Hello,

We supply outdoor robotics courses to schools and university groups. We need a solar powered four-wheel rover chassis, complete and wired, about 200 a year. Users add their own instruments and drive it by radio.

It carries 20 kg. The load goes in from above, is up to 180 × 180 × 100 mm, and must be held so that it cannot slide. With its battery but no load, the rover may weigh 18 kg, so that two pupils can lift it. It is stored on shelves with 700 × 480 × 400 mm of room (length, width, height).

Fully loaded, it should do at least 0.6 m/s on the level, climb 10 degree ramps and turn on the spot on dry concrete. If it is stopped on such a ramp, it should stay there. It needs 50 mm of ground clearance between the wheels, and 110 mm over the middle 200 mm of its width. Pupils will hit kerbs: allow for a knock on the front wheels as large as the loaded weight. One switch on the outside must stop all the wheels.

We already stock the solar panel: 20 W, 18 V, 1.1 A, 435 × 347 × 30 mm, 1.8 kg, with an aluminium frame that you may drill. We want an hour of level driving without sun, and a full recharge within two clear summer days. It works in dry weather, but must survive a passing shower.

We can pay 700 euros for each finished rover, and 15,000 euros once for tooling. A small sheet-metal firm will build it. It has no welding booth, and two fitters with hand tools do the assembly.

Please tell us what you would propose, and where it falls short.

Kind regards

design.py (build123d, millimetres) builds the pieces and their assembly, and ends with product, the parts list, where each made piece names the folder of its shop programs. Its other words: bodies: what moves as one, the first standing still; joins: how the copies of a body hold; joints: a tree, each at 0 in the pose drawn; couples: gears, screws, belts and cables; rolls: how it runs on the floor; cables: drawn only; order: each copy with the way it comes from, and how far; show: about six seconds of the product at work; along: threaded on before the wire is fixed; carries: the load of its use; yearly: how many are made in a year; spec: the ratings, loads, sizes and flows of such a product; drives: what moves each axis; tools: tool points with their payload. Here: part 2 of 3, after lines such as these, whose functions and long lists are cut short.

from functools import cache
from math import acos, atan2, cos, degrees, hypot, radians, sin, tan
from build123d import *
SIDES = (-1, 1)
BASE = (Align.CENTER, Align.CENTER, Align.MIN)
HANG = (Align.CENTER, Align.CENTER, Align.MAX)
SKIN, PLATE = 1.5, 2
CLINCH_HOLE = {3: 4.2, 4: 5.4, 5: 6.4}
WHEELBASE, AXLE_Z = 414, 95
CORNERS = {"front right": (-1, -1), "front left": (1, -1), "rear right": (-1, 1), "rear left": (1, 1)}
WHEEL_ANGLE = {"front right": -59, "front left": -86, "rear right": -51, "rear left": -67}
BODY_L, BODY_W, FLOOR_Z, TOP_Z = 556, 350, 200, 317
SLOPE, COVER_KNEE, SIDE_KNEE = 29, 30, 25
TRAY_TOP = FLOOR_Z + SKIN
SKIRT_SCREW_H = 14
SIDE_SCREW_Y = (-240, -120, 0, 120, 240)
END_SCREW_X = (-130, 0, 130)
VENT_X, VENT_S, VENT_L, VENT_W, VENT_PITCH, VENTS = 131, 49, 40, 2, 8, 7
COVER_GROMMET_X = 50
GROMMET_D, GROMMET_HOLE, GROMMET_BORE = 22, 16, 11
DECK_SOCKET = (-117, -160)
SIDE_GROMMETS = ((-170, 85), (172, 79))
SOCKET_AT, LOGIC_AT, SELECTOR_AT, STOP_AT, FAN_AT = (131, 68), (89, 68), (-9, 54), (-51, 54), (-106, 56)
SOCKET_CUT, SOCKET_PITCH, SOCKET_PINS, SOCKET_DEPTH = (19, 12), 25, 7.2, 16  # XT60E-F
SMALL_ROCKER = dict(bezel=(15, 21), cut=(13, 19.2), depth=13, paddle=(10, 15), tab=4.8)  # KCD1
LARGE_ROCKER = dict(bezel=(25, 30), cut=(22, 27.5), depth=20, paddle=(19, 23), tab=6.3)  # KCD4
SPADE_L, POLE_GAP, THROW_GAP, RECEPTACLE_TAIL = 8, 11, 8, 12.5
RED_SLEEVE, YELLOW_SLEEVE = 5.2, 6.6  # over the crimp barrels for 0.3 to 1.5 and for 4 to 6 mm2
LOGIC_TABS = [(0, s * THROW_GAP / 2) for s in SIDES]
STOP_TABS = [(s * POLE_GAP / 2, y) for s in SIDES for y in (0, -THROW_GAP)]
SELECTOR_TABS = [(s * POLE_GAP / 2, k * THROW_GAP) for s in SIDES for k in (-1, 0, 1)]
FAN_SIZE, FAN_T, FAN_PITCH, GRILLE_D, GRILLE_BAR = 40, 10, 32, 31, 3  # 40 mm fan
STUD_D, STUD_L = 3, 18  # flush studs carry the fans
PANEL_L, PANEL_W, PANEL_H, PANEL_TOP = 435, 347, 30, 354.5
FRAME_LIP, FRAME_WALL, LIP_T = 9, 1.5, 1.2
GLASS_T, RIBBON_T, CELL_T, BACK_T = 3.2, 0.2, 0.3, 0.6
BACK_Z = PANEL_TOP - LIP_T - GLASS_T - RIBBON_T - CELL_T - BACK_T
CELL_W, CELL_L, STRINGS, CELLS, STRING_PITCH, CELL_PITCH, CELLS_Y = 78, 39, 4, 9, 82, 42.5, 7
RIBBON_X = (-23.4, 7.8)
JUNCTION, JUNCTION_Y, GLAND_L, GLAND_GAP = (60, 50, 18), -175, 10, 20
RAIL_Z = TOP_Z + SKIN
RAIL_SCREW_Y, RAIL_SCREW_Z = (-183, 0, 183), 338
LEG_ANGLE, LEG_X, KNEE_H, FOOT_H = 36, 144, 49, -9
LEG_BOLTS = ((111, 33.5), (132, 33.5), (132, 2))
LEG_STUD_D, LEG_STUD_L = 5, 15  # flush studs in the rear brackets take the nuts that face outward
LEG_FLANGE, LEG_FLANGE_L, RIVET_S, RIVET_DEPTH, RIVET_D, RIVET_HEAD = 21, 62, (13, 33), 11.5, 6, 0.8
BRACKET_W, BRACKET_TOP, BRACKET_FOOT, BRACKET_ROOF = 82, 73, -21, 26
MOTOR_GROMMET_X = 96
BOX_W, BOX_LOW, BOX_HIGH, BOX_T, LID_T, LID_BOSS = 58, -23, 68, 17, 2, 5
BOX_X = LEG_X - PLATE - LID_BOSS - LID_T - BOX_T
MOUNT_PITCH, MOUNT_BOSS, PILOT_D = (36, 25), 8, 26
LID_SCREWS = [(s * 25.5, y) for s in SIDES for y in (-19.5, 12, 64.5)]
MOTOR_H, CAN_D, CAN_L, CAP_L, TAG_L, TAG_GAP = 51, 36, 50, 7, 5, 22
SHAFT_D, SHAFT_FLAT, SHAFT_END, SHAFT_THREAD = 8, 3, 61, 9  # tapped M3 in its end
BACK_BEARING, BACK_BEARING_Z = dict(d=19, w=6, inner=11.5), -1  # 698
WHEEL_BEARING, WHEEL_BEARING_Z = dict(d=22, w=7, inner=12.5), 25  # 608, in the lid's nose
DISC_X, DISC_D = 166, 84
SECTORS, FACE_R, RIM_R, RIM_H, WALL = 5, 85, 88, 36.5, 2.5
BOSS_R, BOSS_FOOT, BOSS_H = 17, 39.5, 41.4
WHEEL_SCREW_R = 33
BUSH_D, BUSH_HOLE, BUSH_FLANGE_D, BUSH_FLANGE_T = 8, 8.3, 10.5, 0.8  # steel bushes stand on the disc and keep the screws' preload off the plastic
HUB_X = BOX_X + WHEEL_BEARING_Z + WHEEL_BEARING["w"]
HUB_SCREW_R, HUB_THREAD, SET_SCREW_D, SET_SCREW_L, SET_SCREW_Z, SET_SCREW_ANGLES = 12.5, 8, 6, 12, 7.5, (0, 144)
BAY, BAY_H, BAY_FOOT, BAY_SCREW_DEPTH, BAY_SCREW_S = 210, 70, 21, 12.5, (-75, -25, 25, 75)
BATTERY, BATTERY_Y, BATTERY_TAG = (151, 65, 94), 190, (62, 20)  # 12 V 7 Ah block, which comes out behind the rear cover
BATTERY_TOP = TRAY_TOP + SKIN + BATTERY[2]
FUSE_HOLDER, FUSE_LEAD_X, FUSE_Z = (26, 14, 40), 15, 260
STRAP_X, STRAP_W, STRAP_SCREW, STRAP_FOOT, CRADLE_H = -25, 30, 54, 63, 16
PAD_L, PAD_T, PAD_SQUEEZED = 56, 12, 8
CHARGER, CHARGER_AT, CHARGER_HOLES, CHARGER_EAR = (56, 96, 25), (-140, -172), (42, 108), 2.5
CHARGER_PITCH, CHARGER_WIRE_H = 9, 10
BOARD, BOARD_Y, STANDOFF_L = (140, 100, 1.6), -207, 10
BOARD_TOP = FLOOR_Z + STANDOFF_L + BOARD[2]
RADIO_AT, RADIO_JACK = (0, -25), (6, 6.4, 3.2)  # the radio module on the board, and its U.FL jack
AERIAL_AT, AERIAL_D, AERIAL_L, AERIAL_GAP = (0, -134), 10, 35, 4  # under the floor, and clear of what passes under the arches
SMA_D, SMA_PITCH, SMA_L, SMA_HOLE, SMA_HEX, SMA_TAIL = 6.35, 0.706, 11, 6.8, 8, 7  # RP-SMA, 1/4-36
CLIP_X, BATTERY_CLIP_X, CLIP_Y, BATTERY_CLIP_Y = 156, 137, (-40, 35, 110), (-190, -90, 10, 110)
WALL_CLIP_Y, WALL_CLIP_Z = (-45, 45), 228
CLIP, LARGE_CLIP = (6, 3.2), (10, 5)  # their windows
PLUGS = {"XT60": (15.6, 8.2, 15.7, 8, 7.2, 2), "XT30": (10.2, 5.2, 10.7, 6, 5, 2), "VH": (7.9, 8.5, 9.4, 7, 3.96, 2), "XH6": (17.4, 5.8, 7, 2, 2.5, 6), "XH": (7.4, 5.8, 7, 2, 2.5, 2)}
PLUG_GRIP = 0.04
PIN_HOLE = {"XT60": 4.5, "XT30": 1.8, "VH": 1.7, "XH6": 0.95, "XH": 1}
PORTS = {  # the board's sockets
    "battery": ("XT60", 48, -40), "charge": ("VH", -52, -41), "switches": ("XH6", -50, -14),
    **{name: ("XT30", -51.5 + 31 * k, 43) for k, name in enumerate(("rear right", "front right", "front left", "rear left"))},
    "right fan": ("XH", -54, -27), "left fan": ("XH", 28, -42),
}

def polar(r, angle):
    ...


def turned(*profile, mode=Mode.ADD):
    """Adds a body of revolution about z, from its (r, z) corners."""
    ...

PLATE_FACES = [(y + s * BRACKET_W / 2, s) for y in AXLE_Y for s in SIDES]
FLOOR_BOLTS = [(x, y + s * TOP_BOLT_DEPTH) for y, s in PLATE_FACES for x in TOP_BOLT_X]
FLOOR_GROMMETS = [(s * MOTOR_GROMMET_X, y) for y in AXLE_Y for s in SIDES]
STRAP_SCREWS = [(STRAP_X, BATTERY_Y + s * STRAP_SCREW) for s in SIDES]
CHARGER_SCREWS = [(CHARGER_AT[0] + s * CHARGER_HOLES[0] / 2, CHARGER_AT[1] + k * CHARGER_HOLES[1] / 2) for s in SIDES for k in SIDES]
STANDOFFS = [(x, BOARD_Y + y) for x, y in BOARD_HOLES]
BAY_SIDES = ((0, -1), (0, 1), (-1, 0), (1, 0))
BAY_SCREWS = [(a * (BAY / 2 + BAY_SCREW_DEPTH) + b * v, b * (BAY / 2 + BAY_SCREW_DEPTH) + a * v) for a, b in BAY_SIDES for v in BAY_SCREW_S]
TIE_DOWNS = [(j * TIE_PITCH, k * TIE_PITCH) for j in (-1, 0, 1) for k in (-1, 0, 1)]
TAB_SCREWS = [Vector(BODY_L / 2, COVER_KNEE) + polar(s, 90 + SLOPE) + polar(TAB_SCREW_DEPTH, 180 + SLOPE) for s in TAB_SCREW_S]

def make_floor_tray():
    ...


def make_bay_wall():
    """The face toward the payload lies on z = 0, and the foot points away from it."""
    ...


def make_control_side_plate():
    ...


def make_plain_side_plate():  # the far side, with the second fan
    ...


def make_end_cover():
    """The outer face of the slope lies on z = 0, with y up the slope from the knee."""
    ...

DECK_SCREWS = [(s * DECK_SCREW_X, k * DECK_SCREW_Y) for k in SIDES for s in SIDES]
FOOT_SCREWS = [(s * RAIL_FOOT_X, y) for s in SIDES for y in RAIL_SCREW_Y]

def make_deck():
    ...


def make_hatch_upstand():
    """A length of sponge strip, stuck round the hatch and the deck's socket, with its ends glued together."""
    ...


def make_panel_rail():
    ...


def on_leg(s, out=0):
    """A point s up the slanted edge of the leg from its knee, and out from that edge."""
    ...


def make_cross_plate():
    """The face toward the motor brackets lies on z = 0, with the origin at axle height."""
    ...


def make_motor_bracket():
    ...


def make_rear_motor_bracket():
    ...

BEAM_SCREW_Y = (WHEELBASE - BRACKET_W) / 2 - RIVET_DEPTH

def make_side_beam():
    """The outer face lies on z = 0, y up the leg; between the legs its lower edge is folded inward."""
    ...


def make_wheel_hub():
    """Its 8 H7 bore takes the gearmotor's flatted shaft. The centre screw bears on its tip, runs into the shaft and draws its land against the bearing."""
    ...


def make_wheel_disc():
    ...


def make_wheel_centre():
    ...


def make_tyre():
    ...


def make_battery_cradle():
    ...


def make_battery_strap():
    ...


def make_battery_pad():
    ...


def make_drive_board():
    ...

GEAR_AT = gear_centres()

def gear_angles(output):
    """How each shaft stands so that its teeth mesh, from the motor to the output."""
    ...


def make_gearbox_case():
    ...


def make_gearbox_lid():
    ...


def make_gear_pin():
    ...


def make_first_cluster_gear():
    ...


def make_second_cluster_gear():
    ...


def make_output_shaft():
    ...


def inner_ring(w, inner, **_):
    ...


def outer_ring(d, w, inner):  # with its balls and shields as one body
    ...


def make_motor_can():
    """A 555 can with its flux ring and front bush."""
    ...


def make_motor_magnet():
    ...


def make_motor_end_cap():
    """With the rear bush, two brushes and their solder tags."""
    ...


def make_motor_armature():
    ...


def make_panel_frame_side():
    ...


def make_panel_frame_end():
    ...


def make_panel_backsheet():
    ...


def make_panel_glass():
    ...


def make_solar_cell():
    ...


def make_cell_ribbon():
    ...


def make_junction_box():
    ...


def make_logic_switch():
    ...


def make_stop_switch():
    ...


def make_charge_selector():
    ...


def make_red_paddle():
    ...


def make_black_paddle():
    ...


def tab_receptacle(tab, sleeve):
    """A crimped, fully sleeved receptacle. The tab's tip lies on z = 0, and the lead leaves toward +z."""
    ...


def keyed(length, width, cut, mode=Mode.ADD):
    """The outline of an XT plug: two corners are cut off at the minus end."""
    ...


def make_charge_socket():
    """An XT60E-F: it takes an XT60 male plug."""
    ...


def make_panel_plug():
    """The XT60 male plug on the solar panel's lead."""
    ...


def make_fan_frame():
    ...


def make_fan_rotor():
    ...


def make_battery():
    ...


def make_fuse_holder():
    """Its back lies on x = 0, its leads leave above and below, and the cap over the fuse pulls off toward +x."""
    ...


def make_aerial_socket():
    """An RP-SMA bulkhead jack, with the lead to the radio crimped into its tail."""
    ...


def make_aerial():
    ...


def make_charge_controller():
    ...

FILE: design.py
def board_socket(kind):
    length, width, height, _, pitch, poles = PLUGS[kind]
    with BuildPart() as socket:
        with BuildSketch():
            keyed(length, width, width / 4)
        extrude(amount=height)
        with BuildSketch(Plane.XY.offset(height / 2)):
            keyed(length - 1.6, width - 1.6, width / 4 - 0.5)
        extrude(amount=height, mode=Mode.SUBTRACT)
        with GridLocations(pitch, 0, poles, 1):
            Cylinder(PIN_HOLE[kind] / 2 - 0.12, 3, align=HANG)
    return socket.part


def cable_plug(kind):
    length, width, height, grip, *_ = PLUGS[kind]
    with BuildPart() as plug:
        with BuildSketch():
            keyed(length, width, width / 4)
        extrude(amount=grip)
        with BuildSketch():
            keyed(length - 1.6 + PLUG_GRIP, width - 1.6 + PLUG_GRIP, width / 4 - 0.5)
        extrude(amount=0.3 - height / 2)
        chamfer(plug.edges().group_by(Axis.Z)[0], 0.4)
    return plug.part


def cable_clip(width, height):
    with BuildPart() as clip:
        Box(width + 6, 14, 1, align=BASE)
        Box(width + 2.4, 6, height + 2.2, align=BASE)
        with Locations((0, 0, 1)):
            Box(width, 6, height, align=BASE, mode=Mode.SUBTRACT)
    return clip.part


def grommet(blind):
    """The groove lies from z = 0 to -SKIN, with the round bead above it."""
    r, neck, bore = GROMMET_D / 2, GROMMET_HOLE / 2, GROMMET_BORE / 2
    lip = r if blind else neck + 1.2
    with BuildPart() as ring:
        with BuildSketch(Plane.XZ):
            with BuildLine():
                bead = ThreePointArc((r, 0), (r - 2, 2.7), (bore, 2.4))
                Polyline(bead @ 1, (bore, -SKIN - 1.6), (lip - 2, -SKIN - 1.6), (lip, -SKIN - 0.6), (lip, -SKIN), (neck, -SKIN), (neck, 0), bead @ 0)
            make_face()
        revolve(axis=Axis.Z)
        if blind:
            Cylinder(bore, 1, align=HANG)
    return ring.part


def make_blind_grommet():
    return grommet(blind=True)


def make_cable_grommet():
    return grommet(blind=False)


# ---------------------------------------------------------------- standard fasteners

def key_socket(across, top, depth):
    with BuildSketch(Plane.XY.offset(top)) as hexagon:
        RegularPolygon(across / 2, 6, major_radius=False)
    extrude(hexagon.sketch, -depth, mode=Mode.SUBTRACT)


def shank(d, length):
    return (0, -length), (0.38 * d, -length), (d / 2, 0.12 * d - length), (d / 2, 0)


def cap_screw(d, length):
    r, key = {3: (2.75, 2.5), 4: (3.5, 3), 5: (4.25, 4)}[d]
    with BuildPart() as screw:
        turned(*shank(d, length), (r, 0), (r, 0.9 * d), (r - 0.1 * d, d), (0, d))
        key_socket(key, d, 0.55 * d)
    return screw.part


def button_screw(d, length):
    r, h, key = {3: (2.85, 1.65, 2), 4: (3.8, 2.2, 2.5)}[d]
    with BuildPart() as screw:
        with BuildSketch(Plane.XZ):
            with BuildLine():
                dome = RadiusArc((r, 0.15 * h), (0.42 * r, h), -1.2 * r)
                Polyline(dome @ 1, (0, h), *shank(d, length), (r, 0), dome @ 0)
            make_face()
        revolve(axis=Axis.Z)
        key_socket(key, h, 0.6 * h)
    return screw.part


def pan_screw(d, length):
    r, h = {2.5: (2.5, 2.1), 3: (2.8, 2.4)}[d]
    with BuildPart() as screw:
        turned(*shank(d, length), (r, 0), (r, 0.45 * h), (0.85 * r, 0.8 * h), (0.57 * r, h), (0, h))
        with Locations((0, 0, h)), PolarLocations(0, 2, angular_range=180):
            Box(r, 0.6, h / 2, align=HANG, mode=Mode.SUBTRACT)
    return screw.part


def make_set_screw():
    with BuildPart() as screw:
        turned(*shank(SET_SCREW_D, SET_SCREW_L), (0, 0))
        key_socket(3, 0, 2.5)
    return screw.part


def hex_nut(d, across, height, collar=0):
    r = across / 2
    with BuildPart() as nut:
        with BuildSketch():
            RegularPolygon(r, 6, major_radius=False)
        extrude(amount=height)
        turned((0, 0), (r, 0), (1.17 * r, 0.12 * r), (1.17 * r, height - 0.12 * r), (r, height), (0, height), mode=Mode.INTERSECT)
        if collar:
            turned((0, height), (0.94 * r, height), (0.94 * r, height + collar - 0.5), (0.8 * r, height + collar), (0, height + collar))
        Cylinder(d / 2, height + collar, align=BASE, mode=Mode.SUBTRACT)
    return nut.part


def make_flange_nut():
    """DIN 6926 M5, with a nylon insert."""
    with BuildPart() as nut:
        turned((2.5, 0), (5.9, 0), (5.9, 1), (4, 1.8), (2.5, 1.8))
        with Locations((0, 0, 1)):
            add(hex_nut(5, 8, 4.4, 1.7))
    return nut.part


def clinch_nut(d):
    r, h = {4: 3.95, 5: 4.35}[d], 2
    with BuildPart() as nut:
        turned((d / 2, -0.9), (CLINCH_HOLE[d] / 2, -0.9), (CLINCH_HOLE[d] / 2, 0), (r, 0), (r, h), (d / 2, h))
    return nut.part


def flush_stud(d, length):
    with BuildPart() as stud:
        turned((0, 0), (d / 2, 0), (d / 2, length - 0.12 * d), (0.38 * d, length), (0, length))
    return stud.part


def make_wheel_bush():
    r, rim, bore = BUSH_D / 2, BUSH_FLANGE_D / 2, 2.15
    with BuildPart() as bush:
        turned((bore, 0), (r - 0.3, 0), (r, 0.3), (r, WALL), (rim, WALL), (rim, WALL + BUSH_FLANGE_T), (bore, WALL + BUSH_FLANGE_T))
    return bush.part


def make_standoff():
    with BuildPart() as post:
        turned((1.5, 0), (CLINCH_HOLE[3] / 2, 0), (CLINCH_HOLE[3] / 2, STANDOFF_L), (1.5, STANDOFF_L))
    return post.part


def make_rivet_nut():
    with BuildPart() as nut:
        turned((2, -10), (RIVET_D / 2 - 0.3, -10), (RIVET_D / 2, -9.7), (RIVET_D / 2, 0), (4.5, 0), (4.5, RIVET_HEAD), (2.4, RIVET_HEAD), (2, RIVET_HEAD - 0.4))
    return nut.part


# ---------------------------------------------------------------- places

UP, DOWN = Vector(0, 0, 1), Vector(0, 0, -1)
FLIP = Rot(180, 0, 0)


def at(point, axis):
    return Location(Plane(point, z_dir=axis))


def upright(point, axis):
    """z along a level axis, y up."""
    return Location(Plane(point, x_dir=UP.cross(Vector(axis)), z_dir=axis))


def behind(screws, depth):
    """The nuts of these screws, depth under their heads."""
    return [place * Pos(0, 0, -depth) * FLIP for place in screws]


def ring_of(r, z, start=0):
    return [Rot(0, 0, start + 360 * k / SECTORS) * Pos(r, 0, z) for k in range(SECTORS)]


SIDE_PLATE = {s: upright((s * BODY_W / 2, 0, FLOOR_Z), (-s, 0, 0)) for s in SIDES}
COVER = {s: upright((0, s * BODY_L / 2, FLOOR_Z + COVER_KNEE), (0, -s, 0)) * Rot(SLOPE, 0, 0) for s in SIDES}
CROSS_PLATE = [upright((0, y, AXLE_Z), (0, s, 0)) for y, s in PLATE_FACES]
AXLE = {c: upright((0, sy * WHEELBASE / 2, AXLE_Z), (sx, 0, 0)) for c, (sx, sy) in CORNERS.items()}
GEARBOX = {c: AXLE[c] * Pos(0, 0, BOX_X) for c in CORNERS}
MOTOR = {c: GEARBOX[c] * Pos(GEAR_AT[0]) for c in CORNERS}
SHAFTS = {c: [GEARBOX[c] * Pos(p) * Rot(0, 0, a) for p, a in zip(GEAR_AT, gear_angles(WHEEL_ANGLE[c]))] for c in CORNERS}
WHEEL = {c: AXLE[c] * Pos(0, 0, DISC_X) * Rot(0, 0, WHEEL_ANGLE[c]) for c in CORNERS}
HUB = {c: WHEEL[c] * Pos(0, 0, HUB_X - DISC_X) for c in CORNERS}
FAN = {s: SIDE_PLATE[s] * Pos(*FAN_AT, SKIN + FAN_T) * FLIP for s in SIDES}
BAY_WALL = [upright((a * BAY / 2, b * BAY / 2, TRAY_TOP), (a, b, 0)) for a, b in BAY_SIDES]
FUSE = Pos(BATTERY[0] / 2, BATTERY_Y - BATTERY_TAG[1], FUSE_Z)
AERIAL_SOCKET = Pos(*AERIAL_AT, TRAY_TOP)
PORT = {name: Pos(x, BOARD_Y + y, BOARD_TOP) for name, (_, x, y) in PORTS.items()}
STRING_X = [(k - (STRINGS - 1) / 2) * STRING_PITCH for k in range(STRINGS)]


def on_panel(place):
    """A place on the outer face of the control side plate: z outward, y up."""
    return upright((-BODY_W / 2, place[0], FLOOR_Z + place[1]), (-1, 0, 0))


def on_flange(s, y, along, out=0):
    p, n = on_leg(along, out), polar(1, LEG_ANGLE)
    return Location(Plane((s * p.X, y, AXLE_Z + p.Y), x_dir=(0, 1, 0), z_dir=(s * n.X, 0, n.Y)))


def on_leg_faces(axle, face, out):
    """The places of that axle's leg bolts, out from one face of its brackets, with z outward."""
    return [at((s * x, axle * WHEELBASE / 2 + face * (BRACKET_W / 2 + out), AXLE_Z + h), (0, face, 0)) for s in SIDES for x, h in LEG_BOLTS]


# Each table: where the copies of one piece go, by the job that they do.
BODY_SCREWS = {
    **{("side", s): [at((s * BODY_W / 2, y, FLOOR_Z + SKIRT_SCREW_H), (s, 0, 0)) for y in SIDE_SCREW_Y] for s in SIDES},
    **{("tab", k): [at((s * BODY_W / 2, k * p.X, FLOOR_Z + p.Y), (s, 0, 0)) for s in SIDES for p in TAB_SCREWS] for k in SIDES},
    **{("end", k): [at((x, k * BODY_L / 2, FLOOR_Z + SKIRT_SCREW_H), (0, k, 0)) for x in END_SCREW_X] for k in SIDES},
    **{("deck", k): [Pos(x, y, RAIL_Z) for x, y in DECK_SCREWS if k * y > 0] for k in SIDES},
    "panel": [at((s * BODY_W / 2, y, RAIL_SCREW_Z), (s, 0, 0)) for s in SIDES for y in RAIL_SCREW_Y],
}
MOUNT_SCREWS = {
    **{("foot", s): [Pos(x, y, RAIL_Z + SKIN) for x, y in FOOT_SCREWS if s * x > 0] for s in SIDES},
    "strap": [Pos(x, y, TRAY_TOP + 2 * SKIN) for x, y in STRAP_SCREWS],
    "charger": [Pos(x, y, TRAY_TOP + CHARGER_EAR) for x, y in CHARGER_SCREWS],
    "bay": [Pos(x, y, TRAY_TOP + PLATE) for x, y in BAY_SCREWS],
}
WHEEL_BUSHES = {c: [WHEEL[c] * p for p in ring_of(WHEEL_SCREW_R, 0)] for c in CORNERS}
WHEEL_SCREWS = {c: [p * Pos(0, 0, WALL + BUSH_FLANGE_T) for p in WHEEL_BUSHES[c]] for c in CORNERS}
CLINCH_NUTS = {
    "tray": [*behind([p for job in ("side", "end") for s in SIDES for p in BODY_SCREWS[job, s]], 2 * SKIN), *[at((x, y, FLOOR_Z), DOWN) for x, y in STRAP_SCREWS + CHARGER_SCREWS + BAY_SCREWS]],
    **{("cover", k): behind(BODY_SCREWS["tab", k] + BODY_SCREWS["deck", k], 2 * SKIN) for k in SIDES},
    **{("side", s): behind(MOUNT_SCREWS["foot", s], 3 * SKIN) for s in SIDES},
    "panel": behind(BODY_SCREWS["panel"], SKIN + FRAME_WALL),
    **{c: behind(WHEEL_BUSHES[c], PLATE) for c in CORNERS},
}
TIE_NUTS = {"tray": [at((x, y, FLOOR_Z), DOWN) for x, y in TIE_DOWNS]}
FAN_STUDS = {s: [SIDE_PLATE[s] * Pos(FAN_AT) * p for p in GridLocations(FAN_PITCH, FAN_PITCH, 2, 2).local_locations] for s in SIDES}
FAN_NUTS = {s: [p * Pos(0, 0, SKIN + FAN_T) for p in FAN_STUDS[s]] for s in SIDES}
FRAME_BOLTS = {"floor": [Pos(x, y, TRAY_TOP) for x, y in FLOOR_BOLTS], **{face: on_leg_faces(-1, face, PLATE) for face in SIDES}}
LOCK_NUTS = {job: behind(places, PLATE + (SKIN if job == "floor" else PLATE)) for job, places in FRAME_BOLTS.items()}
LEG_STUDS = {s: [p for face in SIDES for p in on_leg_faces(1, face, -PLATE) if s * p.position.X > 0] for s in SIDES}
FLANGE_NUTS = {face: on_leg_faces(1, face, PLATE) for face in SIDES}
RIVET_NUTS = {k: [on_flange(s, y + way * RIVET_DEPTH, v) for s in SIDES for v in RIVET_S] for k, (y, way) in enumerate(PLATE_FACES)}
GEARBOX_SCREWS = {c: [AXLE[c] * Pos(0, 0, LEG_X) * p for p in GridLocations(*MOUNT_PITCH, 2, 2).local_locations] for c in CORNERS}
FRAME_SCREWS = {(s, k): [on_flange(s, k * BEAM_SCREW_Y, v, RIVET_HEAD + PLATE) for v in RIVET_S] for s in SIDES for k in SIDES}
HUB_SCREWS = {c: [WHEEL[c] * p for p in ring_of(HUB_SCREW_R, 0, 180 / SECTORS)] for c in CORNERS}
SET_SCREWS = {c: [HUB[c] * at(polar(r + SET_SCREW_L, a) + UP * SET_SCREW_Z, polar(1, a)) for a, r in zip(SET_SCREW_ANGLES, (SHAFT_FLAT, SHAFT_D / 2))] for c in CORNERS}
BLIND_GROMMETS = {
    **{("cover", k): [COVER[k] * Pos(s * COVER_GROMMET_X, VENT_S) * FLIP for s in SIDES] for k in SIDES},
    **{("side", s): [SIDE_PLATE[s] * Pos(*p, SKIN) for p in SIDE_GROMMETS] for s in SIDES},
}
CABLE_GROMMETS = {"tray": [Pos(x, y, TRAY_TOP) for x, y in FLOOR_GROMMETS]}
CLIPS = {
    "floor": [Pos(s * CLIP_X, y, TRAY_TOP) for s in SIDES for y in CLIP_Y],
    **{s: [Location(Plane((s * (BAY / 2 + PLATE), y, WALL_CLIP_Z), x_dir=UP, z_dir=(s, 0, 0))) for y in WALL_CLIP_Y] for s in SIDES},
}
LARGE_CLIPS = {"floor": [Pos(BATTERY_CLIP_X, y, TRAY_TOP) for y in BATTERY_CLIP_Y]}
CHARGE_SOCKETS = {"side": on_panel(SOCKET_AT), "deck": Pos(*DECK_SOCKET, RAIL_Z)}
PANEL_PLUG = CHARGE_SOCKETS["deck"] * Pos(0, 0, 3.5)
SOCKET_SCREWS = {job: [place * Pos(s * SOCKET_PITCH / 2, 0, 1.7) for s in SIDES] for job, place in CHARGE_SOCKETS.items()}
SOCKET_NUTS = {job: behind(places, 1.7 + SKIN) for job, places in SOCKET_SCREWS.items()}
RECEPTACLES = {"Battery-1": [upright((BATTERY_TAG[0], BATTERY_Y + s * BATTERY_TAG[1], BATTERY_TOP + 4), (1, 0, 0)) for s in SIDES]}
RED_RECEPTACLES = {
    "Stop switch-1": behind([on_panel(STOP_AT) * Pos(p) for p in STOP_TABS], LARGE_ROCKER["depth"] + SPADE_L),
    "Charge selector-1": behind([on_panel(SELECTOR_AT) * Pos(p) for p in SELECTOR_TABS], LARGE_ROCKER["depth"] + SPADE_L),
}
SMALL_RECEPTACLES = {"Logic switch-1": behind([on_panel(LOGIC_AT) * Pos(p) for p in LOGIC_TABS], SMALL_ROCKER["depth"] + SPADE_L)}


def every(table):
    return [place for places in table.values() for place in places]


def sockets(kind):
    return [PORT[name] for name in PORTS if PORTS[name][0] == kind]


def plugs(kind):
    return [place * Pos(0, 0, PLUGS[kind][2]) for place in sockets(kind)]


def placed(piece, places):
    return [place * piece for place in places]


if __name__ == "__main__":
    paddle, brackets = make_black_paddle(), [p * Pos(0, 0, LEG_X) * Rot(0, 180, 0) for p in AXLE.values()]

    assembly = Compound(children=[
        Pos(0, 0, FLOOR_Z) * make_floor_tray(),  # Floor tray-1
        SIDE_PLATE[-1] * make_control_side_plate(),  # Control side plate-1
        SIDE_PLATE[1] * make_plain_side_plate(),  # Plain side plate-1
        *placed(make_end_cover(), COVER.values()),  # End cover
        Pos(0, 0, TOP_Z) * make_deck(),  # Deck-1
        Pos(0, 0, RAIL_Z) * make_hatch_upstand(),  # Hatch upstand-1
        *placed(make_bay_wall(), BAY_WALL),  # Bay wall
        *placed(make_panel_rail(), [upright((s * BODY_W / 2, 0, RAIL_Z), (-s, 0, 0)) for s in SIDES]),  # Panel rail
        *placed(make_cross_plate(), CROSS_PLATE),  # Cross plate
        *placed(make_motor_bracket(), brackets[:2]),  # Motor bracket
        *placed(make_rear_motor_bracket(), brackets[2:]),  # Rear motor bracket
        *placed(make_side_beam(), [on_flange(s, 0, sum(RIVET_S) / 2, RIVET_HEAD + PLATE) * Rot(0, 0, 90 - 90 * s) * Rot(0, 180, 0) for s in SIDES]),  # Side beam
        *placed(make_wheel_hub(), HUB.values()),  # Wheel hub
        *placed(make_wheel_disc(), [p * Pos(0, 0, -PLATE) for p in WHEEL.values()]),  # Wheel disc
        *placed(make_wheel_centre(), WHEEL.values()),  # Wheel centre
        *placed(make_tyre(), WHEEL.values()),  # Tyre
        *placed(make_gearbox_case(), GEARBOX.values()),  # Gearbox case
        *placed(make_gearbox_lid(), [p * Pos(0, 0, BOX_T) for p in GEARBOX.values()]),  # Gearbox lid
        *placed(pan_screw(3, 18), [p * Pos(x, y, BOX_T + LID_T) for p in GEARBOX.values() for x, y in LID_SCREWS]),  # Lid screw
        *placed(make_gear_pin(), [p * Pos(q.X, q.Y, 0.5) for p in GEARBOX.values() for q in GEAR_AT[1:3]]),  # Gear pin
        *placed(make_motor_armature(), [p[0] for p in SHAFTS.values()]),  # Motor armature
        *placed(make_first_cluster_gear(), [p[1] for p in SHAFTS.values()]),  # First cluster gear
        *placed(make_second_cluster_gear(), [p[2] for p in SHAFTS.values()]),  # Second cluster gear
        *placed(make_output_shaft(), [p[3] for p in SHAFTS.values()]),  # Output shaft
        *placed(inner_ring(**BACK_BEARING), [p * Pos(0, 0, BACK_BEARING_Z) for p in GEARBOX.values()]),  # Bearing inner ring
        *placed(outer_ring(**BACK_BEARING), [p * Pos(0, 0, BACK_BEARING_Z) for p in GEARBOX.values()]),  # Bearing outer ring
        *placed(inner_ring(**WHEEL_BEARING), [p * Pos(0, 0, WHEEL_BEARING_Z) for p in GEARBOX.values()]),  # Wheel bearing inner ring
        *placed(outer_ring(**WHEEL_BEARING), [p * Pos(0, 0, WHEEL_BEARING_Z) for p in GEARBOX.values()]),  # Wheel bearing outer ring
        *placed(make_motor_can(), MOTOR.values()),  # Motor can
        *placed(make_motor_magnet(), [p * Rot(0, 0, a) for p in MOTOR.values() for a in (25, 205)]),  # Motor magnet
        *placed(make_motor_end_cap(), MOTOR.values()),  # Motor end cap
        *placed(make_panel_frame_side(), [Rot(0, 0, a) * Pos(-PANEL_W / 2, 0, PANEL_TOP) for a in (0, 180)]),  # Panel frame side
        *placed(make_panel_frame_end(), [Rot(0, 0, a) * Pos(-PANEL_L / 2, 0, PANEL_TOP) for a in (90, 270)]),  # Panel frame end
        Pos(0, 0, BACK_Z) * make_panel_backsheet(),  # Panel backsheet-1
        *placed(make_solar_cell(), [Pos(x, CELLS_Y + (k - (CELLS - 1) / 2) * CELL_PITCH, BACK_Z + BACK_T) for x in STRING_X for k in range(CELLS)]),  # Solar cell
        *placed(make_cell_ribbon(), [Pos(x + (-1) ** k * v, CELLS_Y, BACK_Z + BACK_T + CELL_T) for k, x in enumerate(STRING_X) for v in RIBBON_X]),  # Cell ribbon
        Pos(0, 0, PANEL_TOP - LIP_T - GLASS_T) * make_panel_glass(),  # Panel glass-1
        Pos(0, JUNCTION_Y, BACK_Z) * make_junction_box(),  # Junction box-1
        *placed(make_charge_socket(), CHARGE_SOCKETS.values()),  # Charge socket
        PANEL_PLUG * make_panel_plug(),  # Panel plug-1
        on_panel(LOGIC_AT) * make_logic_switch(),  # Logic switch-1
        on_panel(LOGIC_AT) * Rot(0, 0, 180) * make_red_paddle(),  # Logic paddle-1
        on_panel(SELECTOR_AT) * make_charge_selector(),  # Charge selector-1
        on_panel(SELECTOR_AT) * paddle,  # Selector paddle-1
        on_panel(STOP_AT) * make_stop_switch(),  # Stop switch-1
        on_panel(STOP_AT) * paddle,  # Stop paddle-1
        *placed(make_fan_frame(), FAN.values()),  # Fan frame
        *placed(make_fan_rotor(), FAN.values()),  # Fan rotor
        Pos(0, BATTERY_Y, TRAY_TOP) * make_battery_cradle(),  # Battery cradle-1
        Pos(0, BATTERY_Y, TRAY_TOP + SKIN) * make_battery(),  # Battery-1
        Pos(STRAP_X, BATTERY_Y, BATTERY_TOP + PAD_SQUEEZED - PAD_T) * make_battery_pad(),  # Battery pad-1
        Pos(STRAP_X, BATTERY_Y, TRAY_TOP + SKIN) * make_battery_strap(),  # Battery strap-1
        FUSE * make_fuse_holder(),  # Fuse holder-1
        AERIAL_SOCKET * make_aerial_socket(),  # Aerial socket-1
        AERIAL_SOCKET * Pos(0, 0, -SKIN) * FLIP * hex_nut(SMA_D, SMA_HEX, 2),  # Aerial nut-1
        AERIAL_SOCKET * Pos(0, 0, -SKIN - AERIAL_GAP) * FLIP * make_aerial(),  # Aerial-1
        Pos(*CHARGER_AT, TRAY_TOP) * Rot(0, 0, 180) * make_charge_controller(),  # Charge controller-1
        Pos(0, BOARD_Y, FLOOR_Z + STANDOFF_L) * make_drive_board(),  # Drive board-1
        *placed(board_socket("XT60"), sockets("XT60")),  # XT60 socket
        *placed(board_socket("XT30"), sockets("XT30")),  # XT30 socket
        *placed(board_socket("VH"), sockets("VH")),  # VH socket
        *placed(board_socket("XH6"), sockets("XH6")),  # XH6 socket
        *placed(board_socket("XH"), sockets("XH")),  # XH socket
        *placed(cable_plug("XT60"), plugs("XT60")),  # XT60 plug
        *placed(cable_plug("XT30"), plugs("XT30")),  # XT30 plug
        *placed(cable_plug("VH"), plugs("VH")),  # VH plug
        *placed(cable_plug("XH6"), plugs("XH6")),  # XH6 plug
        *placed(cable_plug("XH"), plugs("XH")),  # XH plug
        *placed(tab_receptacle(LARGE_ROCKER["tab"], YELLOW_SLEEVE), every(RECEPTACLES)),  # Tab receptacle
        *placed(tab_receptacle(LARGE_ROCKER["tab"], RED_SLEEVE), every(RED_RECEPTACLES)),  # Red tab receptacle
        *placed(tab_receptacle(SMALL_ROCKER["tab"], RED_SLEEVE), every(SMALL_RECEPTACLES)),  # Small tab receptacle
        *placed(cable_clip(*CLIP), every(CLIPS)),  # Cable clip
        *placed(cable_clip(*LARGE_CLIP), every(LARGE_CLIPS)),  # Large cable clip
        *placed(make_blind_grommet(), every(BLIND_GROMMETS)),  # Blind grommet
        *placed(make_cable_grommet(), every(CABLE_GROMMETS)),  # Cable grommet
        *placed(cap_screw(4, 6), every(BODY_SCREWS)),  # Body screw
        *placed(cap_screw(4, 8), every(MOUNT_SCREWS)),  # Mount screw
        *placed(clinch_nut(4), every(CLINCH_NUTS)),  # Clinch nut
        *placed(clinch_nut(5), every(TIE_NUTS)),  # Tie-down nut
        *placed(cap_screw(5, 12), every(FRAME_BOLTS)),  # Frame bolt
        *placed(hex_nut(5, 8, 4.7, 1.5), every(LOCK_NUTS)),  # Lock nut
        *placed(flush_stud(LEG_STUD_D, LEG_STUD_L), every(LEG_STUDS)),  # Leg stud
        *placed(make_flange_nut(), every(FLANGE_NUTS)),  # Flange nut
        *placed(make_rivet_nut(), every(RIVET_NUTS)),  # Rivet nut
        *placed(cap_screw(4, 10), every(FRAME_SCREWS)),  # Frame screw
        *placed(cap_screw(4, 35), every(GEARBOX_SCREWS)),  # Gearbox screw
        *placed(cap_screw(4, 8), every(HUB_SCREWS)),  # Hub screw
        *placed(make_set_screw(), every(SET_SCREWS)),  # Set screw
        *placed(make_wheel_bush(), every(WHEEL_BUSHES)),  # Wheel bush
        *placed(button_screw(4, 8), every(WHEEL_SCREWS)),  # Wheel screw
        *placed(button_screw(3, 35), [p * Pos(0, 0, BOSS_H) for p in WHEEL.values()]),  # Centre screw
        *placed(flush_stud(STUD_D, STUD_L), every(FAN_STUDS)),  # Fan stud
        *placed(hex_nut(3, 5.5, 2.4, 1.6), every(FAN_NUTS)),  # Fan nut
        *placed(pan_screw(2.5, 6), every(SOCKET_SCREWS)),  # Socket screw
        *placed(hex_nut(2.5, 5, 2), every(SOCKET_NUTS)),  # Socket nut
        *placed(make_standoff(), [Pos(x, y, FLOOR_Z) for x, y in STANDOFFS]),  # Standoff
        *placed(pan_screw(3, 6), [Pos(x, y, BOARD_TOP) for x, y in STANDOFFS]),  # Board screw
    ])


# ---------------------------------------------------------------- wiring

THICK, MEDIUM, THIN, COAX = 4, 2.2, 1.4, 1.2  # 4, 1 and 0.35 mm2, and the aerial's lead
PAIR_GAP = 3.4
COLOURS = {1: "red plastic", -1: "black plastic"}


def wire(d, pole, *corners):
    """A lead along straight runs, with a bend of 3.5 diameters' radius at each corner."""
    points = [Vector(p) for p in corners]
    ways = [(b - a).normalized() for a, b in zip(points, points[1:])]
    through = [(points[0], ways[0])]
    for p, before, after in zip(points[1:], ways, ways[1:]):
        lead = max(3.5 * d * tan(radians(before.get_angle(after) / 2)), d)
        through += [(p - before * lead, before), (p + after * lead, after)]
    through.append((points[-1], ways[-1]))
    return {"d": d, "finish": COLOURS[pole], "through": [["chassis", [round(v, 2) for v in p], [round(v, 3) for v in way]] for p, way in through]}


def into_plug(name, pole, height):
    """Over a pole of that plug, then down into it. The poles count in half pitches from the middle; plus is toward +x."""
    _, _, socket, grip, pitch, _ = PLUGS[PORTS[name][0]]
    p = PORT[name].position + (pole * pitch / 2, 0, socket + grip)
    return (p.X, p.Y, height), p


def off_panel(place, depth, dy, dz, run):
    """From a terminal behind the control side plate, straight inward."""
    p = Vector(depth - BODY_W / 2, place[0] + dy, FLOOR_Z + place[1] + dz)
    return p, p + (run, 0, 0)


def off_charger(k):
    """The controller's terminal k: panel minus, panel plus, battery minus, battery plus."""
    return Vector(CHARGER_AT[0] - (k - 1.5) * CHARGER_PITCH, CHARGER_AT[1] + CHARGER[1] / 2 - 2, TRAY_TOP + CHARGER_WIRE_H)


def motor_lead(corner, pole):
    """Every motor has the same tag on its plug's plus, so both wheels of a side turn the same way; the left bridges run reversed."""
    sx, sy = CORNERS[corner]
    y, z, lane, low = sy * WHEELBASE / 2, AXLE_Z + MOTOR_H, sx * pole, TRAY_TOP + 1 + CLIP[1] / 2
    tag, x, pair = BOX_X - CAN_L - CAP_L - TAG_L, sx * MOTOR_GROMMET_X, y + lane * PAIR_GAP / 2
    way = [(sx * tag, y + lane * TAG_GAP / 2, z), (sx * (tag - 12), y + lane * TAG_GAP / 2, z), (sx * (tag - 12), pair, 182), (x, pair, 182)]
    if sy < 0:
        return wire(MEDIUM, pole, *way, (x, pair, 238), *into_plug(corner, pole, 238))
    run, rise = sx * CLIP_X + pole * PAIR_GAP / 2, -76 - 2 * lane
    return wire(MEDIUM, pole, *way, (x, pair, 218), (run, 180 + 2 * lane, 218), (run, 135, low), (run, rise, low), (run, rise, 238), *into_plug(corner, pole, 238))


def battery_leads():
    """The plus lead is fused at the battery; both run forward along the plain side."""
    low, fuse = TRAY_TOP + 1 + LARGE_CLIP[1] / 2, FUSE.position + (FUSE_LEAD_X, 0, 0)
    tag = lambda pole: Vector(BATTERY_TAG[0] + RECEPTACLE_TAIL, BATTERY_Y - pole * BATTERY_TAG[1], BATTERY_TOP + 4)

    def forward(pole):
        run, rise = BATTERY_CLIP_X - 2.4 * pole, -232 + 4 * pole
        return (run, 146 - 6 * pole, low + 3), (run, 122, low), (run, rise, low), (run, rise, 253 - 2.5 * pole), *into_plug("battery", pole, 253 - 2.5 * pole)

    yield wire(THICK, 1, tag(1), (fuse.X, fuse.Y, tag(1).Z), fuse + UP * FUSE_HOLDER[2] / 2)
    yield wire(THICK, 1, fuse - UP * FUSE_HOLDER[2] / 2, (fuse.X, fuse.Y, low + 12), *forward(1))
    yield wire(THICK, -1, tag(-1), (116, tag(-1).Y, tag(-1).Z), *forward(-1))


def aerial_lead():
    start, end = AERIAL_SOCKET.position + UP * SMA_TAIL, Vector(RADIO_AT[0], BOARD_Y + RADIO_AT[1], BOARD_TOP) + RADIO_JACK
    return wire(COAX, -1, start, (start.X, start.Y, 246), (end.X, end.Y, 246), end)


def harness(pole):
    large, small = (rocker["depth"] + SPADE_L + RECEPTACLE_TAIL for rocker in (LARGE_ROCKER, SMALL_ROCKER))
    step, wall, along = (pole + 1) // 2, BAY / 2 + PLATE + 1 + CLIP[1] / 2, WALL_CLIP_Z + 1.5 * pole
    selector = lambda throw, run: off_panel(SELECTOR_AT, large, pole * POLE_GAP / 2, throw * THROW_GAP, run)
    # The logic switch, and both poles of the stop switch, to the six-pole plug
    start, high = off_panel(LOGIC_AT, small, 0, -pole * THROW_GAP / 2, 28 - 3 * pole), 245 + pole
    yield wire(THIN, 1, *start, (-wall, 78 - 5 * pole, along), (-wall, -130, along), (pole - 110, -170, high), *into_plug("switches", pole - 4, high))
    for throw in (0, 1):
        start, pin = off_panel(STOP_AT, large, pole * POLE_GAP / 2, (throw - 1) * THROW_GAP, 8 + 2 * pole), 2 * step + throw
        yield wire(THIN, 1, *start, (start[1].X, -130, 250 + 3 * pin), *into_plug("switches", 2 * pin - 1, 250 + 3 * pin))
    # The panel's lead, with a loop that lets the roof be lifted and unplugged
    gland = Vector(-pole * GLAND_GAP / 2, JUNCTION_Y + JUNCTION[1] / 2 + GLAND_L, BACK_Z - JUNCTION[2] / 2)
    x, y, loop = DECK_SOCKET[0] + pole * SOCKET_PINS / 2, DECK_SOCKET[1], gland.Y + 150 - 6 * pole
    yield wire(MEDIUM, pole, gland, (gland.X, loop, gland.Z), (x, loop, gland.Z), (x, y, gland.Z), (x, y, PANEL_PLUG.position.Z + PLUGS["XT60"][3]))
    # Both sockets to the selector's throws, its middle to the controller, and the controller to the board
    end = selector(1, 0)[0]
    yield wire(MEDIUM, pole, (x, y, RAIL_Z - SOCKET_DEPTH), (x, y, 286), (x, end.Y, 286), (x, end.Y, end.Z), end)
    (end, bend), start = selector(-1, 10.5 - 2 * pole), off_panel(SOCKET_AT, SOCKET_DEPTH, -pole * SOCKET_PINS / 2, 0, 0)[0]
    yield wire(MEDIUM, pole, start, (bend.X, start.Y, start.Z), (bend.X, start.Y, bend.Z), bend, end)
    start, end = selector(0, 18), off_charger(step)
    yield wire(MEDIUM, pole, *start, (start[1].X, start[1].Y, end.Z), (end.X, -50 + 8 * pole, end.Z), end)
    start, high = off_charger(2 + step), 239 + 2 * pole
    yield wire(MEDIUM, pole, start, (start.X, -106, start.Z), (start.X, -106, high), (start.X, -228 - 4 * pole, high), *into_plug("charge", pole, high))
    # Fans
    right, left = ((FAN[s] * Pos(pole, 0, 0)).position + (0, 0, -8) for s in SIDES)
    yield wire(THIN, pole, right, (pole - 150, right.Y, right.Z + pole), (pole - 150, -200, right.Z + pole), *into_plug("right fan", pole, right.Z + pole))
    yield wire(THIN, pole, left, (145, left.Y, left.Z + pole), (wall, 75, along), (wall, -130, along), (wall, -175, 247 + pole), *into_plug("left fan", pole, 247 + pole))


# ---------------------------------------------------------------- the product

def names(piece, table, job):
    """The copies of a piece that do one job, each with its place."""
    first = len(every({k: table[k] for k in list(table)[:list(table).index(job)]}))
    return [(f"{piece}-{first + k + 1}", place) for k, place in enumerate(table[job])]


def listed(piece, table, job):
    return [name for name, _ in names(piece, table, job)]


def numbered(piece, count, unit=0):
    return [f"{piece}-{unit * count + k + 1}" for k in range(count)]


def put(copies, way, travel):
    return {"put": [copies] if isinstance(copies, str) else copies, "from": [round(v, 4) for v in way], "travel": travel}


def fit(piece, table, job, travel):
    """Steps that bring in those copies along their own axes."""
    by_way = {}
    for name, place in names(piece, table, job):
        by_way.setdefault(tuple(round(v, 4) + 0 for v in Plane(place).z_dir), []).append(name)
    return [put(copies, way, travel) for way, copies in by_way.items()]


def group(name, first, steps, way, travel):
    return [{"group": name, "steps": [{"put": first}, *steps]}, put(f"@{name}", way, travel)]


def gearmotor(k):
    counts = {"Gearbox case": 1, "Gearbox lid": 1, "Lid screw": len(LID_SCREWS), "Gear pin": 2, "Motor armature": 1, "First cluster gear": 1, "Second cluster gear": 1,
              "Output shaft": 1, "Bearing inner ring": 1, "Bearing outer ring": 1, "Wheel bearing inner ring": 1, "Wheel bearing outer ring": 1,
              "Motor can": 1, "Motor magnet": 2, "Motor end cap": 1}
    return [name for piece, count in counts.items() for name in numbered(piece, count, k)]


PANEL_PARTS = [*numbered("Panel frame side", 2), *numbered("Panel frame end", 2), "Panel backsheet-1", *numbered("Solar cell", STRINGS * CELLS), *numbered("Cell ribbon", 2 * STRINGS), "Panel glass-1", "Junction box-1"]
SIDE_NAME = {-1: "Control side plate-1", 1: "Plain side plate-1"}
SWITCHES = {"Logic switch-1": "Logic paddle-1", "Charge selector-1": "Selector paddle-1", "Stop switch-1": "Stop paddle-1"}
PORT_COPIES = [f"{kind} %s-{k + 1}" for kind in PLUGS for k in range(len(sockets(kind)))]


def socket_steps(number, job, way):
    return [put(f"Charge socket-{number}", way, 20), *fit("Socket screw", SOCKET_SCREWS, job, 10), *fit("Socket nut", SOCKET_NUTS, job, 20)]


def axle_steps(axle):
    """Two cross plates close on two brackets, so that the brackets set their distance; then the gearmotors go in."""
    first, corners = axle + 1, [(k, c, sx) for k, (c, (sx, sy)) in enumerate(CORNERS.items()) if sy == axle]
    fasten = lambda face: fit("Frame bolt", FRAME_BOLTS, face, 14) + fit("Lock nut", LOCK_NUTS, face, 10) if axle < 0 else fit("Flange nut", FLANGE_NUTS, face, 14)
    yield {"put": [f"Cross plate-{first + 1}"]}
    yield from fit("Rivet nut", RIVET_NUTS, first, 14)
    if axle < 0:
        yield put(numbered("Motor bracket", 2), (0, 1, 0), 20)
    else:
        for n, s in enumerate(SIDES):
            studs = [put(step["put"], -Vector(step["from"]), 18) for step in fit("Leg stud", LEG_STUDS, s, 18)]
            yield from group(f"rear bracket {n + 1}", [f"Rear motor bracket-{n + 1}"], studs, (0, 1, 0), 20)
    yield from fasten(-1)
    yield from group(f"cross plate {first + 2}", [f"Cross plate-{first + 2}"], fit("Rivet nut", RIVET_NUTS, first + 1, 14), (0, 1, 0), 20)
    yield from fasten(1)
    for k, c, sx in corners:
        yield {"put": gearmotor(k), "path": [[-sx * 40, 0, 0], [0, 0, -100]]}
        yield from fit("Gearbox screw", GEARBOX_SCREWS, c, 38)


def underframe_steps():
    """Built on a flat table before the floor goes on, while a driver still reaches the side beams' screws."""
    for axle, name in zip(SIDES, ("front axle", "rear axle")):
        yield {"group": name, "steps": list(axle_steps(axle))}
        if axle < 0:
            yield {"put": [f"@{name}"]}
            yield from (put(f"Side beam-{k + 1}", Plane(on_flange(s, 0, 0)).z_dir, 15) for k, s in enumerate(SIDES))
        else:
            yield put(f"@{name}", DOWN, 60)
        for s in SIDES:
            yield from fit("Frame screw", FRAME_SCREWS, (s, axle), 14)


def order():
    yield {"put": ["Floor tray-1"]}
    yield from fit("Clinch nut", CLINCH_NUTS, "tray", 6) + fit("Tie-down nut", TIE_NUTS, "tray", 6)
    yield put(numbered("Standoff", len(STANDOFFS)), DOWN, 14)
    yield from fit("Cable grommet", CABLE_GROMMETS, "tray", 8)
    yield from (put("Aerial socket-1", UP, 15), put("Aerial nut-1", DOWN, 12))
    yield from ({"group": "underframe", "steps": list(underframe_steps())}, put("@underframe", DOWN, 30))
    yield from fit("Frame bolt", FRAME_BOLTS, "floor", 16) + fit("Lock nut", LOCK_NUTS, "floor", 12)
    yield put("Aerial-1", DOWN, 12)
    for k, (c, (sx, _)) in enumerate(CORNERS.items()):
        out = (sx, 0, 0)
        yield from group(f"{c} wheel", [f"Wheel disc-{k + 1}"], [
            *fit("Clinch nut", CLINCH_NUTS, c, 6), put(f"Wheel hub-{k + 1}", (-sx, 0, 0), 45), *fit("Hub screw", HUB_SCREWS, c, 45),
            *group(f"{c} moulding", [f"Wheel centre-{k + 1}"], [put(f"Tyre-{k + 1}", out, 45)], out, 45),  # the tyre is moulded in place, not pushed on
            *fit("Wheel bush", WHEEL_BUSHES, c, 45), *fit("Wheel screw", WHEEL_SCREWS, c, 50)], out, 45)
        yield put(f"Centre screw-{k + 1}", out, 38)
        yield from fit("Set screw", SET_SCREWS, c, 16)
    yield put(numbered("Bay wall", len(BAY_SIDES)), UP, 30)
    yield from fit("Mount screw", MOUNT_SCREWS, "bay", 12)
    for job in CLIPS:
        yield from fit("Cable clip", CLIPS, job, 20)
    yield from fit("Large cable clip", LARGE_CLIPS, "floor", 20)
    yield from (put(name, UP, 110) for name in ("Battery cradle-1", "Battery-1", "Charge controller-1"))
    yield put("Fuse holder-1", (1, 0, 0), 20)
    yield from group("strap", ["Battery strap-1"], [put("Battery pad-1", DOWN, 110)], UP, 110)
    yield from fit("Mount screw", MOUNT_SCREWS, "strap", 12) + fit("Mount screw", MOUNT_SCREWS, "charger", 12)
    yield from group("board", ["Drive board-1"], [put([name % "socket" for name in PORT_COPIES], UP, 10)], UP, 100)
    yield put(numbered("Board screw", len(STANDOFFS)), UP, 10)
    yield put([name % "plug" for name in PORT_COPIES], UP, 12)
    for n, k in enumerate(SIDES):
        yield from group(f"end cover {n + 1}", [f"End cover-{n + 1}"], fit("Clinch nut", CLINCH_NUTS, ("cover", k), 6) + fit("Blind grommet", BLIND_GROMMETS, ("cover", k), 8), (0, k, 0), 80)
        yield from fit("Body screw", BODY_SCREWS, ("end", k), 12)
    for n, s in enumerate(SIDES):
        out, inward = (s, 0, 0), (-s, 0, 0)
        steps = [*fit("Clinch nut", CLINCH_NUTS, ("side", s), 6), put(listed("Fan stud", FAN_STUDS, s), out, 20), *fit("Blind grommet", BLIND_GROMMETS, ("side", s), 8),
                 put([f"Fan frame-{n + 1}", f"Fan rotor-{n + 1}"], inward, 25), *fit("Fan nut", FAN_NUTS, s, 10)]
        if s < 0:
            steps += [*[put(list(pair), out, 32) for pair in SWITCHES.items()], *socket_steps(1, "side", out), *fit("Small tab receptacle", SMALL_RECEPTACLES, "Logic switch-1", 10),
                      *fit("Red tab receptacle", RED_RECEPTACLES, "Stop switch-1", 10), *fit("Red tab receptacle", RED_RECEPTACLES, "Charge selector-1", 10)]
        yield from group(f"side plate {n + 1}", [SIDE_NAME[s]], steps, out, 60)
        yield from fit("Body screw", BODY_SCREWS, ("side", s), 12)
    for k in SIDES:
        yield from fit("Body screw", BODY_SCREWS, ("tab", k), 12)
    yield {"put": listed("Tab receptacle", RECEPTACLES, "Battery-1"), "path": [[10, 0, 0], [0, -30, 0], [0, 0, 40]]}  # the battery is connected before the panel
    yield from group("deck", ["Deck-1"], [*socket_steps(2, "deck", UP), put("Hatch upstand-1", UP, 15)], UP, 25)
    yield put(numbered("Panel rail", 2), UP, 20)
    for s in SIDES:
        yield from fit("Body screw", BODY_SCREWS, ("deck", s), 12) + fit("Mount screw", MOUNT_SCREWS, ("foot", s), 12)
    yield put("Panel plug-1", UP, 12)
    yield from group("panel", PANEL_PARTS, fit("Clinch nut", CLINCH_NUTS, "panel", 16), UP, 45)
    yield from fit("Body screw", BODY_SCREWS, "panel", 12)

def joins():
    # Clinch nuts, studs and standoffs are squeezed in, and the sheet flows into their undercuts
    hosts = {"tray": "Floor tray-1", **{("cover", s): f"End cover-{k + 1}" for k, s in enumerate(SIDES)}, **{("side", s): SIDE_NAME[s] for s in SIDES}, **{c: f"Wheel disc-{k + 1}" for k, c in enumerate(CORNERS)}}
    yield from ([nut, host, "press"] for job, host in hosts.items() for nut in listed("Clinch nut", CLINCH_NUTS, job))
    yield from ([nut, f"Panel frame side-{k // len(RAIL_SCREW_Y) + 1}", "press"] for k, nut in enumerate(listed("Clinch nut", CLINCH_NUTS, "panel")))
    yield from ([stud, SIDE_NAME[s], "press"] for s in SIDES for stud in listed("Fan stud", FAN_STUDS, s))
    yield from ([stud, f"Rear motor bracket-{k + 1}", "press"] for k, s in enumerate(SIDES) for stud in listed("Leg stud", LEG_STUDS, s))
    yield from ([name, "Floor tray-1", "press"] for name in numbered("Standoff", len(STANDOFFS)) + numbered("Tie-down nut", len(TIE_DOWNS)))
    yield from ([nut, f"Cross plate-{k + 1}", "crimp"] for k in RIVET_NUTS for nut in listed("Rivet nut", RIVET_NUTS, k))
    yield from ([f"Tyre-{k + 1}", f"Wheel centre-{k + 1}", "overmould"] for k in range(len(CORNERS)))
    yield from ([switch, SIDE_NAME[-1], "snap"] for switch in SWITCHES)
    yield from ([name % "socket", "Drive board-1", "solder"] for name in PORT_COPIES)
    # Plugs and receptacles are pushed on, and held by their sprung contacts
    yield from ([name % "plug", name % "socket", "press"] for name in PORT_COPIES)
    yield ["Panel plug-1", "Charge socket-2", "press"]
    for piece, table in (("Tab receptacle", RECEPTACLES), ("Red tab receptacle", RED_RECEPTACLES), ("Small tab receptacle", SMALL_RECEPTACLES)):
        yield from ([name, host, "press"] for host in table for name in listed(piece, table, host))
    # Clips, pad, upstand and fuse holder are self-adhesive
    yield from ([clip, "Floor tray-1", "glue"] for clip in listed("Cable clip", CLIPS, "floor") + listed("Large cable clip", LARGE_CLIPS, "floor"))
    yield from ([clip, f"Bay wall-{BAY_SIDES.index((s, 0)) + 1}", "glue"] for s in SIDES for clip in listed("Cable clip", CLIPS, s))
    yield from (["Battery pad-1", "Battery strap-1", "glue"], ["Hatch upstand-1", "Deck-1", "glue"], ["Fuse holder-1", "Battery-1", "glue"])
    yield from ([name, "Panel backsheet-1", "glue"] for name in (*numbered("Solar cell", STRINGS * CELLS), "Junction box-1"))
    yield from ([name, f"Solar cell-{k // 2 * CELLS + 1}", "solder"] for k, name in enumerate(numbered("Cell ribbon", 2 * STRINGS)))
    yield from ([name, "Panel glass-1", "glue"] for piece in ("Panel frame side", "Panel frame end") for name in numbered(piece, 2))


def made(folder, material, finish):
    return {"folder": folder, "material": material, "finish": finish}


def part_of(unit, material, finish, grams, **more):
    return {"bought": unit, "material": material, "finish": finish, "grams": grams, **more}


def tapped(d, pitch, start, end):
    return {"male": False, "d": d, "pitch": pitch, "from": list(start), "to": list(end)}


STEEL, LEG_STEEL, ALUMINIUM = "mild steel S235", "structural steel S355", "aluminium 5052-H32"
BLACK, GREY = "#25262a paint", "#9a9b9c paint"
GEARMOTOR = "gearmotor 12 V 70 rpm 5 N m 4.5 A, high-torque 555 motor on a rectangular spur gearbox 115:1"
AERIAL_JACK = "RP-SMA bulkhead jack with nut and U.FL lead"
PANEL = "solar panel 20 W 18 V, 36 cells, 435 x 347 x 30"
FAN_UNIT = "fan 40 x 40 x 10, 12 V 1 W"
SMALL_SWITCH, STOP_SWITCH, SELECTOR = "rocker switch KCD1 on-off 6 A", "rocker switch KCD4 on-off 30 A", "rocker switch KCD4 on-off-on 16 A"
SHAFT_NAMES = ("rotor", "first gear", "second gear", "wheel")
SHAFT_PIECES = ("Motor armature", "First cluster gear", "Second cluster gear", "Output shaft")

product = {
    "name": "Solar-roofed four-wheel rover chassis, 20 kg",
    "yearly": 200,
    "pieces": {
        "Floor tray": made("floor_tray", STEEL, BLACK),
        "Control side plate": made("control_side_plate", ALUMINIUM, GREY),
        "Plain side plate": made("plain_side_plate", ALUMINIUM, GREY),
        "End cover": made("end_cover", ALUMINIUM, "#3a3b42 paint"),
        "Deck": made("deck", ALUMINIUM, BLACK),
        "Panel rail": made("panel_rail", ALUMINIUM, BLACK),
        "Cross plate": made("cross_plate", LEG_STEEL, BLACK),  # S355MC, the grade for cold bending
        "Motor bracket": made("motor_bracket", LEG_STEEL, BLACK),
        "Rear motor bracket": made("rear_motor_bracket", LEG_STEEL, BLACK),
        "Bay wall": made("bay_wall", ALUMINIUM, BLACK),
        "Side beam": made("side_beam", STEEL, BLACK),
        "Wheel hub": made("wheel_hub", "free-cutting steel 11SMnPb30", "zinc steel"),
        "Wheel disc": made("wheel_disc", STEEL, BLACK),
        "Wheel centre": made("wheel_centre", "PP", "#68696c plastic"),  # a UV-stabilised copolymer
        "Tyre": made("tyre", "TPE", "black rubber"),
        "Battery cradle": made("battery_cradle", STEEL, BLACK),
        "Battery strap": made("battery_strap", STEEL, BLACK),
        "Battery pad": made("battery_pad", "foam", "black rubber"),
        "Drive board": made("drive_board", "FR4", "green plastic"),
        "Gearbox case": part_of(GEARMOTOR, "zinc", "zinc", 90, threads=[tapped(4, 0.7, (s * MOUNT_PITCH[0] / 2, k * MOUNT_PITCH[1] / 2, 0), (s * MOUNT_PITCH[0] / 2, k * MOUNT_PITCH[1] / 2, -MOUNT_BOSS)) for s in SIDES for k in SIDES]),
        "Gearbox lid": part_of(GEARMOTOR, "zinc", "zinc", 75),
        "Lid screw": part_of(GEARMOTOR, "steel", "zinc steel", 1),
        "Gear pin": part_of(GEARMOTOR, "hardened shaft steel", "steel", 1),
        "Motor armature": part_of(GEARMOTOR, "steel", "copper", 70),
        "First cluster gear": part_of(GEARMOTOR, "case-hardening steel 16MnCr5", "steel", 14),
        "Second cluster gear": part_of(GEARMOTOR, "case-hardening steel 16MnCr5", "steel", 26),
        "Output shaft": part_of(GEARMOTOR, "alloy steel 42CrMo4", "steel", 68, threads=[tapped(3, 0.5, (0, 0, SHAFT_END), (0, 0, SHAFT_END - SHAFT_THREAD))]),
        "Bearing inner ring": part_of(GEARMOTOR, "bearing steel 100Cr6", "steel", 2.2),
        "Bearing outer ring": part_of(GEARMOTOR, "bearing steel 100Cr6", "steel", 5),
        "Wheel bearing inner ring": part_of(GEARMOTOR, "bearing steel 100Cr6", "steel", 3.5),
        "Wheel bearing outer ring": part_of(GEARMOTOR, "bearing steel 100Cr6", "steel", 8.5),
        "Motor can": part_of(GEARMOTOR, "steel", "zinc steel", 70),
        "Motor magnet": part_of(GEARMOTOR, "ferrite", "dark grey plastic", 22),
        "Motor end cap": part_of(GEARMOTOR, "PA6-GF30", "black plastic", 9),
        "Panel frame side": part_of(PANEL, "aluminium 6063-T6", "aluminium", 85),
        "Panel frame end": part_of(PANEL, "aluminium 6063-T6", "aluminium", 68),
        "Panel backsheet": part_of(PANEL, "PET", "white plastic", 180),
        "Solar cell": part_of(PANEL, "silicon", "#2a2c78 plastic", 1.5),
        "Cell ribbon": part_of(PANEL, "copper", "#c8ccd4 paint", 0.8),
        "Panel glass": part_of(PANEL, "glass", "clear", 1170),
        "Junction box": part_of(PANEL, "PC", "black plastic", 40),
        "Charge socket": part_of("XT60E-F panel socket 60 A", "PA6", "#f0b010 plastic", 7),
        "Panel plug": part_of("XT60 male cable plug 60 A", "PA6", "#f0b010 plastic", 3.5),
        "Logic switch": part_of(SMALL_SWITCH, "PA6", "black plastic", 3),
        "Logic paddle": part_of(SMALL_SWITCH, "PC", "#d0201e plastic", 1),
        "Charge selector": part_of(SELECTOR, "PA6", "black plastic", 14),
        "Selector paddle": part_of(SELECTOR, "PA6", "black plastic", 2),
        "Stop switch": part_of(STOP_SWITCH, "PA6", "black plastic", 13),
        "Stop paddle": part_of(STOP_SWITCH, "PA6", "black plastic", 2),
        "Fan frame": part_of(FAN_UNIT, "PBT-GF30", "black plastic", 9),
        "Fan rotor": part_of(FAN_UNIT, "PBT-GF30", "black plastic", 5),
        "Battery": part_of("sealed lead-acid battery 12 V 7 Ah", "ABS", "dark grey plastic", 2100),
        "Fuse holder": part_of("in-line blade fuse holder with cap and 30 A fuse, 4 mm2 leads", "PA6", "black plastic", 14),
        "Charge controller": part_of("solar charge controller 12 V 4 A, 0.15 mA idle", "ABS", "#2458a8 plastic", 80),
        "Aerial socket": part_of(AERIAL_JACK, "brass", "brass", 4, threads=[{**tapped(SMA_D, SMA_PITCH, (0, 0, 0), (0, 0, -SMA_L)), "male": True}]),
        "Aerial nut": part_of("nut 1/4-36 for an RP-SMA bulkhead jack", "brass", "brass", 0.5, threads=[tapped(SMA_D, SMA_PITCH, (0, 0, 0), (0, 0, 2))]),
        "Aerial": part_of("stub aerial 2.4 GHz, RP-SMA", "TPE", "black plastic", 6, threads=[tapped(SMA_D, SMA_PITCH, (0, 0, 0), (0, 0, SMA_L - SKIN - AERIAL_GAP))]),
        "Hatch upstand": part_of("self-adhesive closed-cell EPDM sponge strip 8 x 10", "foam", "black rubber", 16),
        "XT60 socket": part_of("XT60 board socket 60 A", "PA6", "#f0b010 plastic", 3.5),
        "XT30 socket": part_of("XT30 board socket 30 A", "PA6", "#f0b010 plastic", 1),
        "VH socket": part_of("JST VH board socket, 2 poles, 10 A", "PA6", "white plastic", 0.7),
        "XH6 socket": part_of("JST XH board socket, 6 poles, 3 A", "PA6", "white plastic", 0.7),
        "XH socket": part_of("JST XH board socket, 2 poles, 3 A", "PA6", "white plastic", 0.3),
        "XT60 plug": part_of("XT60 cable plug 60 A", "PA6", "#f0b010 plastic", 3.5),
        "XT30 plug": part_of("XT30 cable plug 30 A", "PA6", "#f0b010 plastic", 1),
        "VH plug": part_of("JST VH cable plug, 2 poles, 10 A", "PA6", "white plastic", 0.7),
        "XH6 plug": part_of("JST XH cable plug, 6 poles, 3 A", "PA6", "white plastic", 0.5),
        "XH plug": part_of("JST XH cable plug, 2 poles, 3 A", "PA6", "white plastic", 0.2),
        "Tab receptacle": part_of("insulated 6.3 mm crimp receptacle 30 A, for 4 to 6 mm2", "PA6", "#f0b010 plastic", 1.2),
        "Red tab receptacle": part_of("insulated 6.3 mm crimp receptacle 10 A, for 0.3 to 1.5 mm2", "PA6", "#d0201e plastic", 1.2),
        "Small tab receptacle": part_of("insulated 4.8 mm crimp receptacle 10 A", "PA6", "#d0201e plastic", 0.8),
        "Cable clip": part_of("self-adhesive cable clip", "PA6", "white plastic", 0.4),
        "Large cable clip": part_of("self-adhesive cable clip, 10 wide", "PA6", "white plastic", 0.7),
        "Blind grommet": part_of("blind grommet for a 16 mm hole", "rubber EPDM", "black rubber", 1.6),
        "Cable grommet": part_of("cable grommet for a 16 mm hole", "rubber EPDM", "black rubber", 1.5),
        # Every screw without a nylon-insert nut goes in with medium thread locker, which has no join of its own
        "Body screw": {"bought": "ISO4762 M4x6", "finish": "blackened steel"},
        "Mount screw": {"bought": "ISO4762 M4x8", "finish": "blackened steel"},
        "Clinch nut": {"bought": "CLINCH M4"},
        "Tie-down nut": {"bought": "CLINCH M5"},
        "Leg stud": {"bought": "STUD M5x15"},
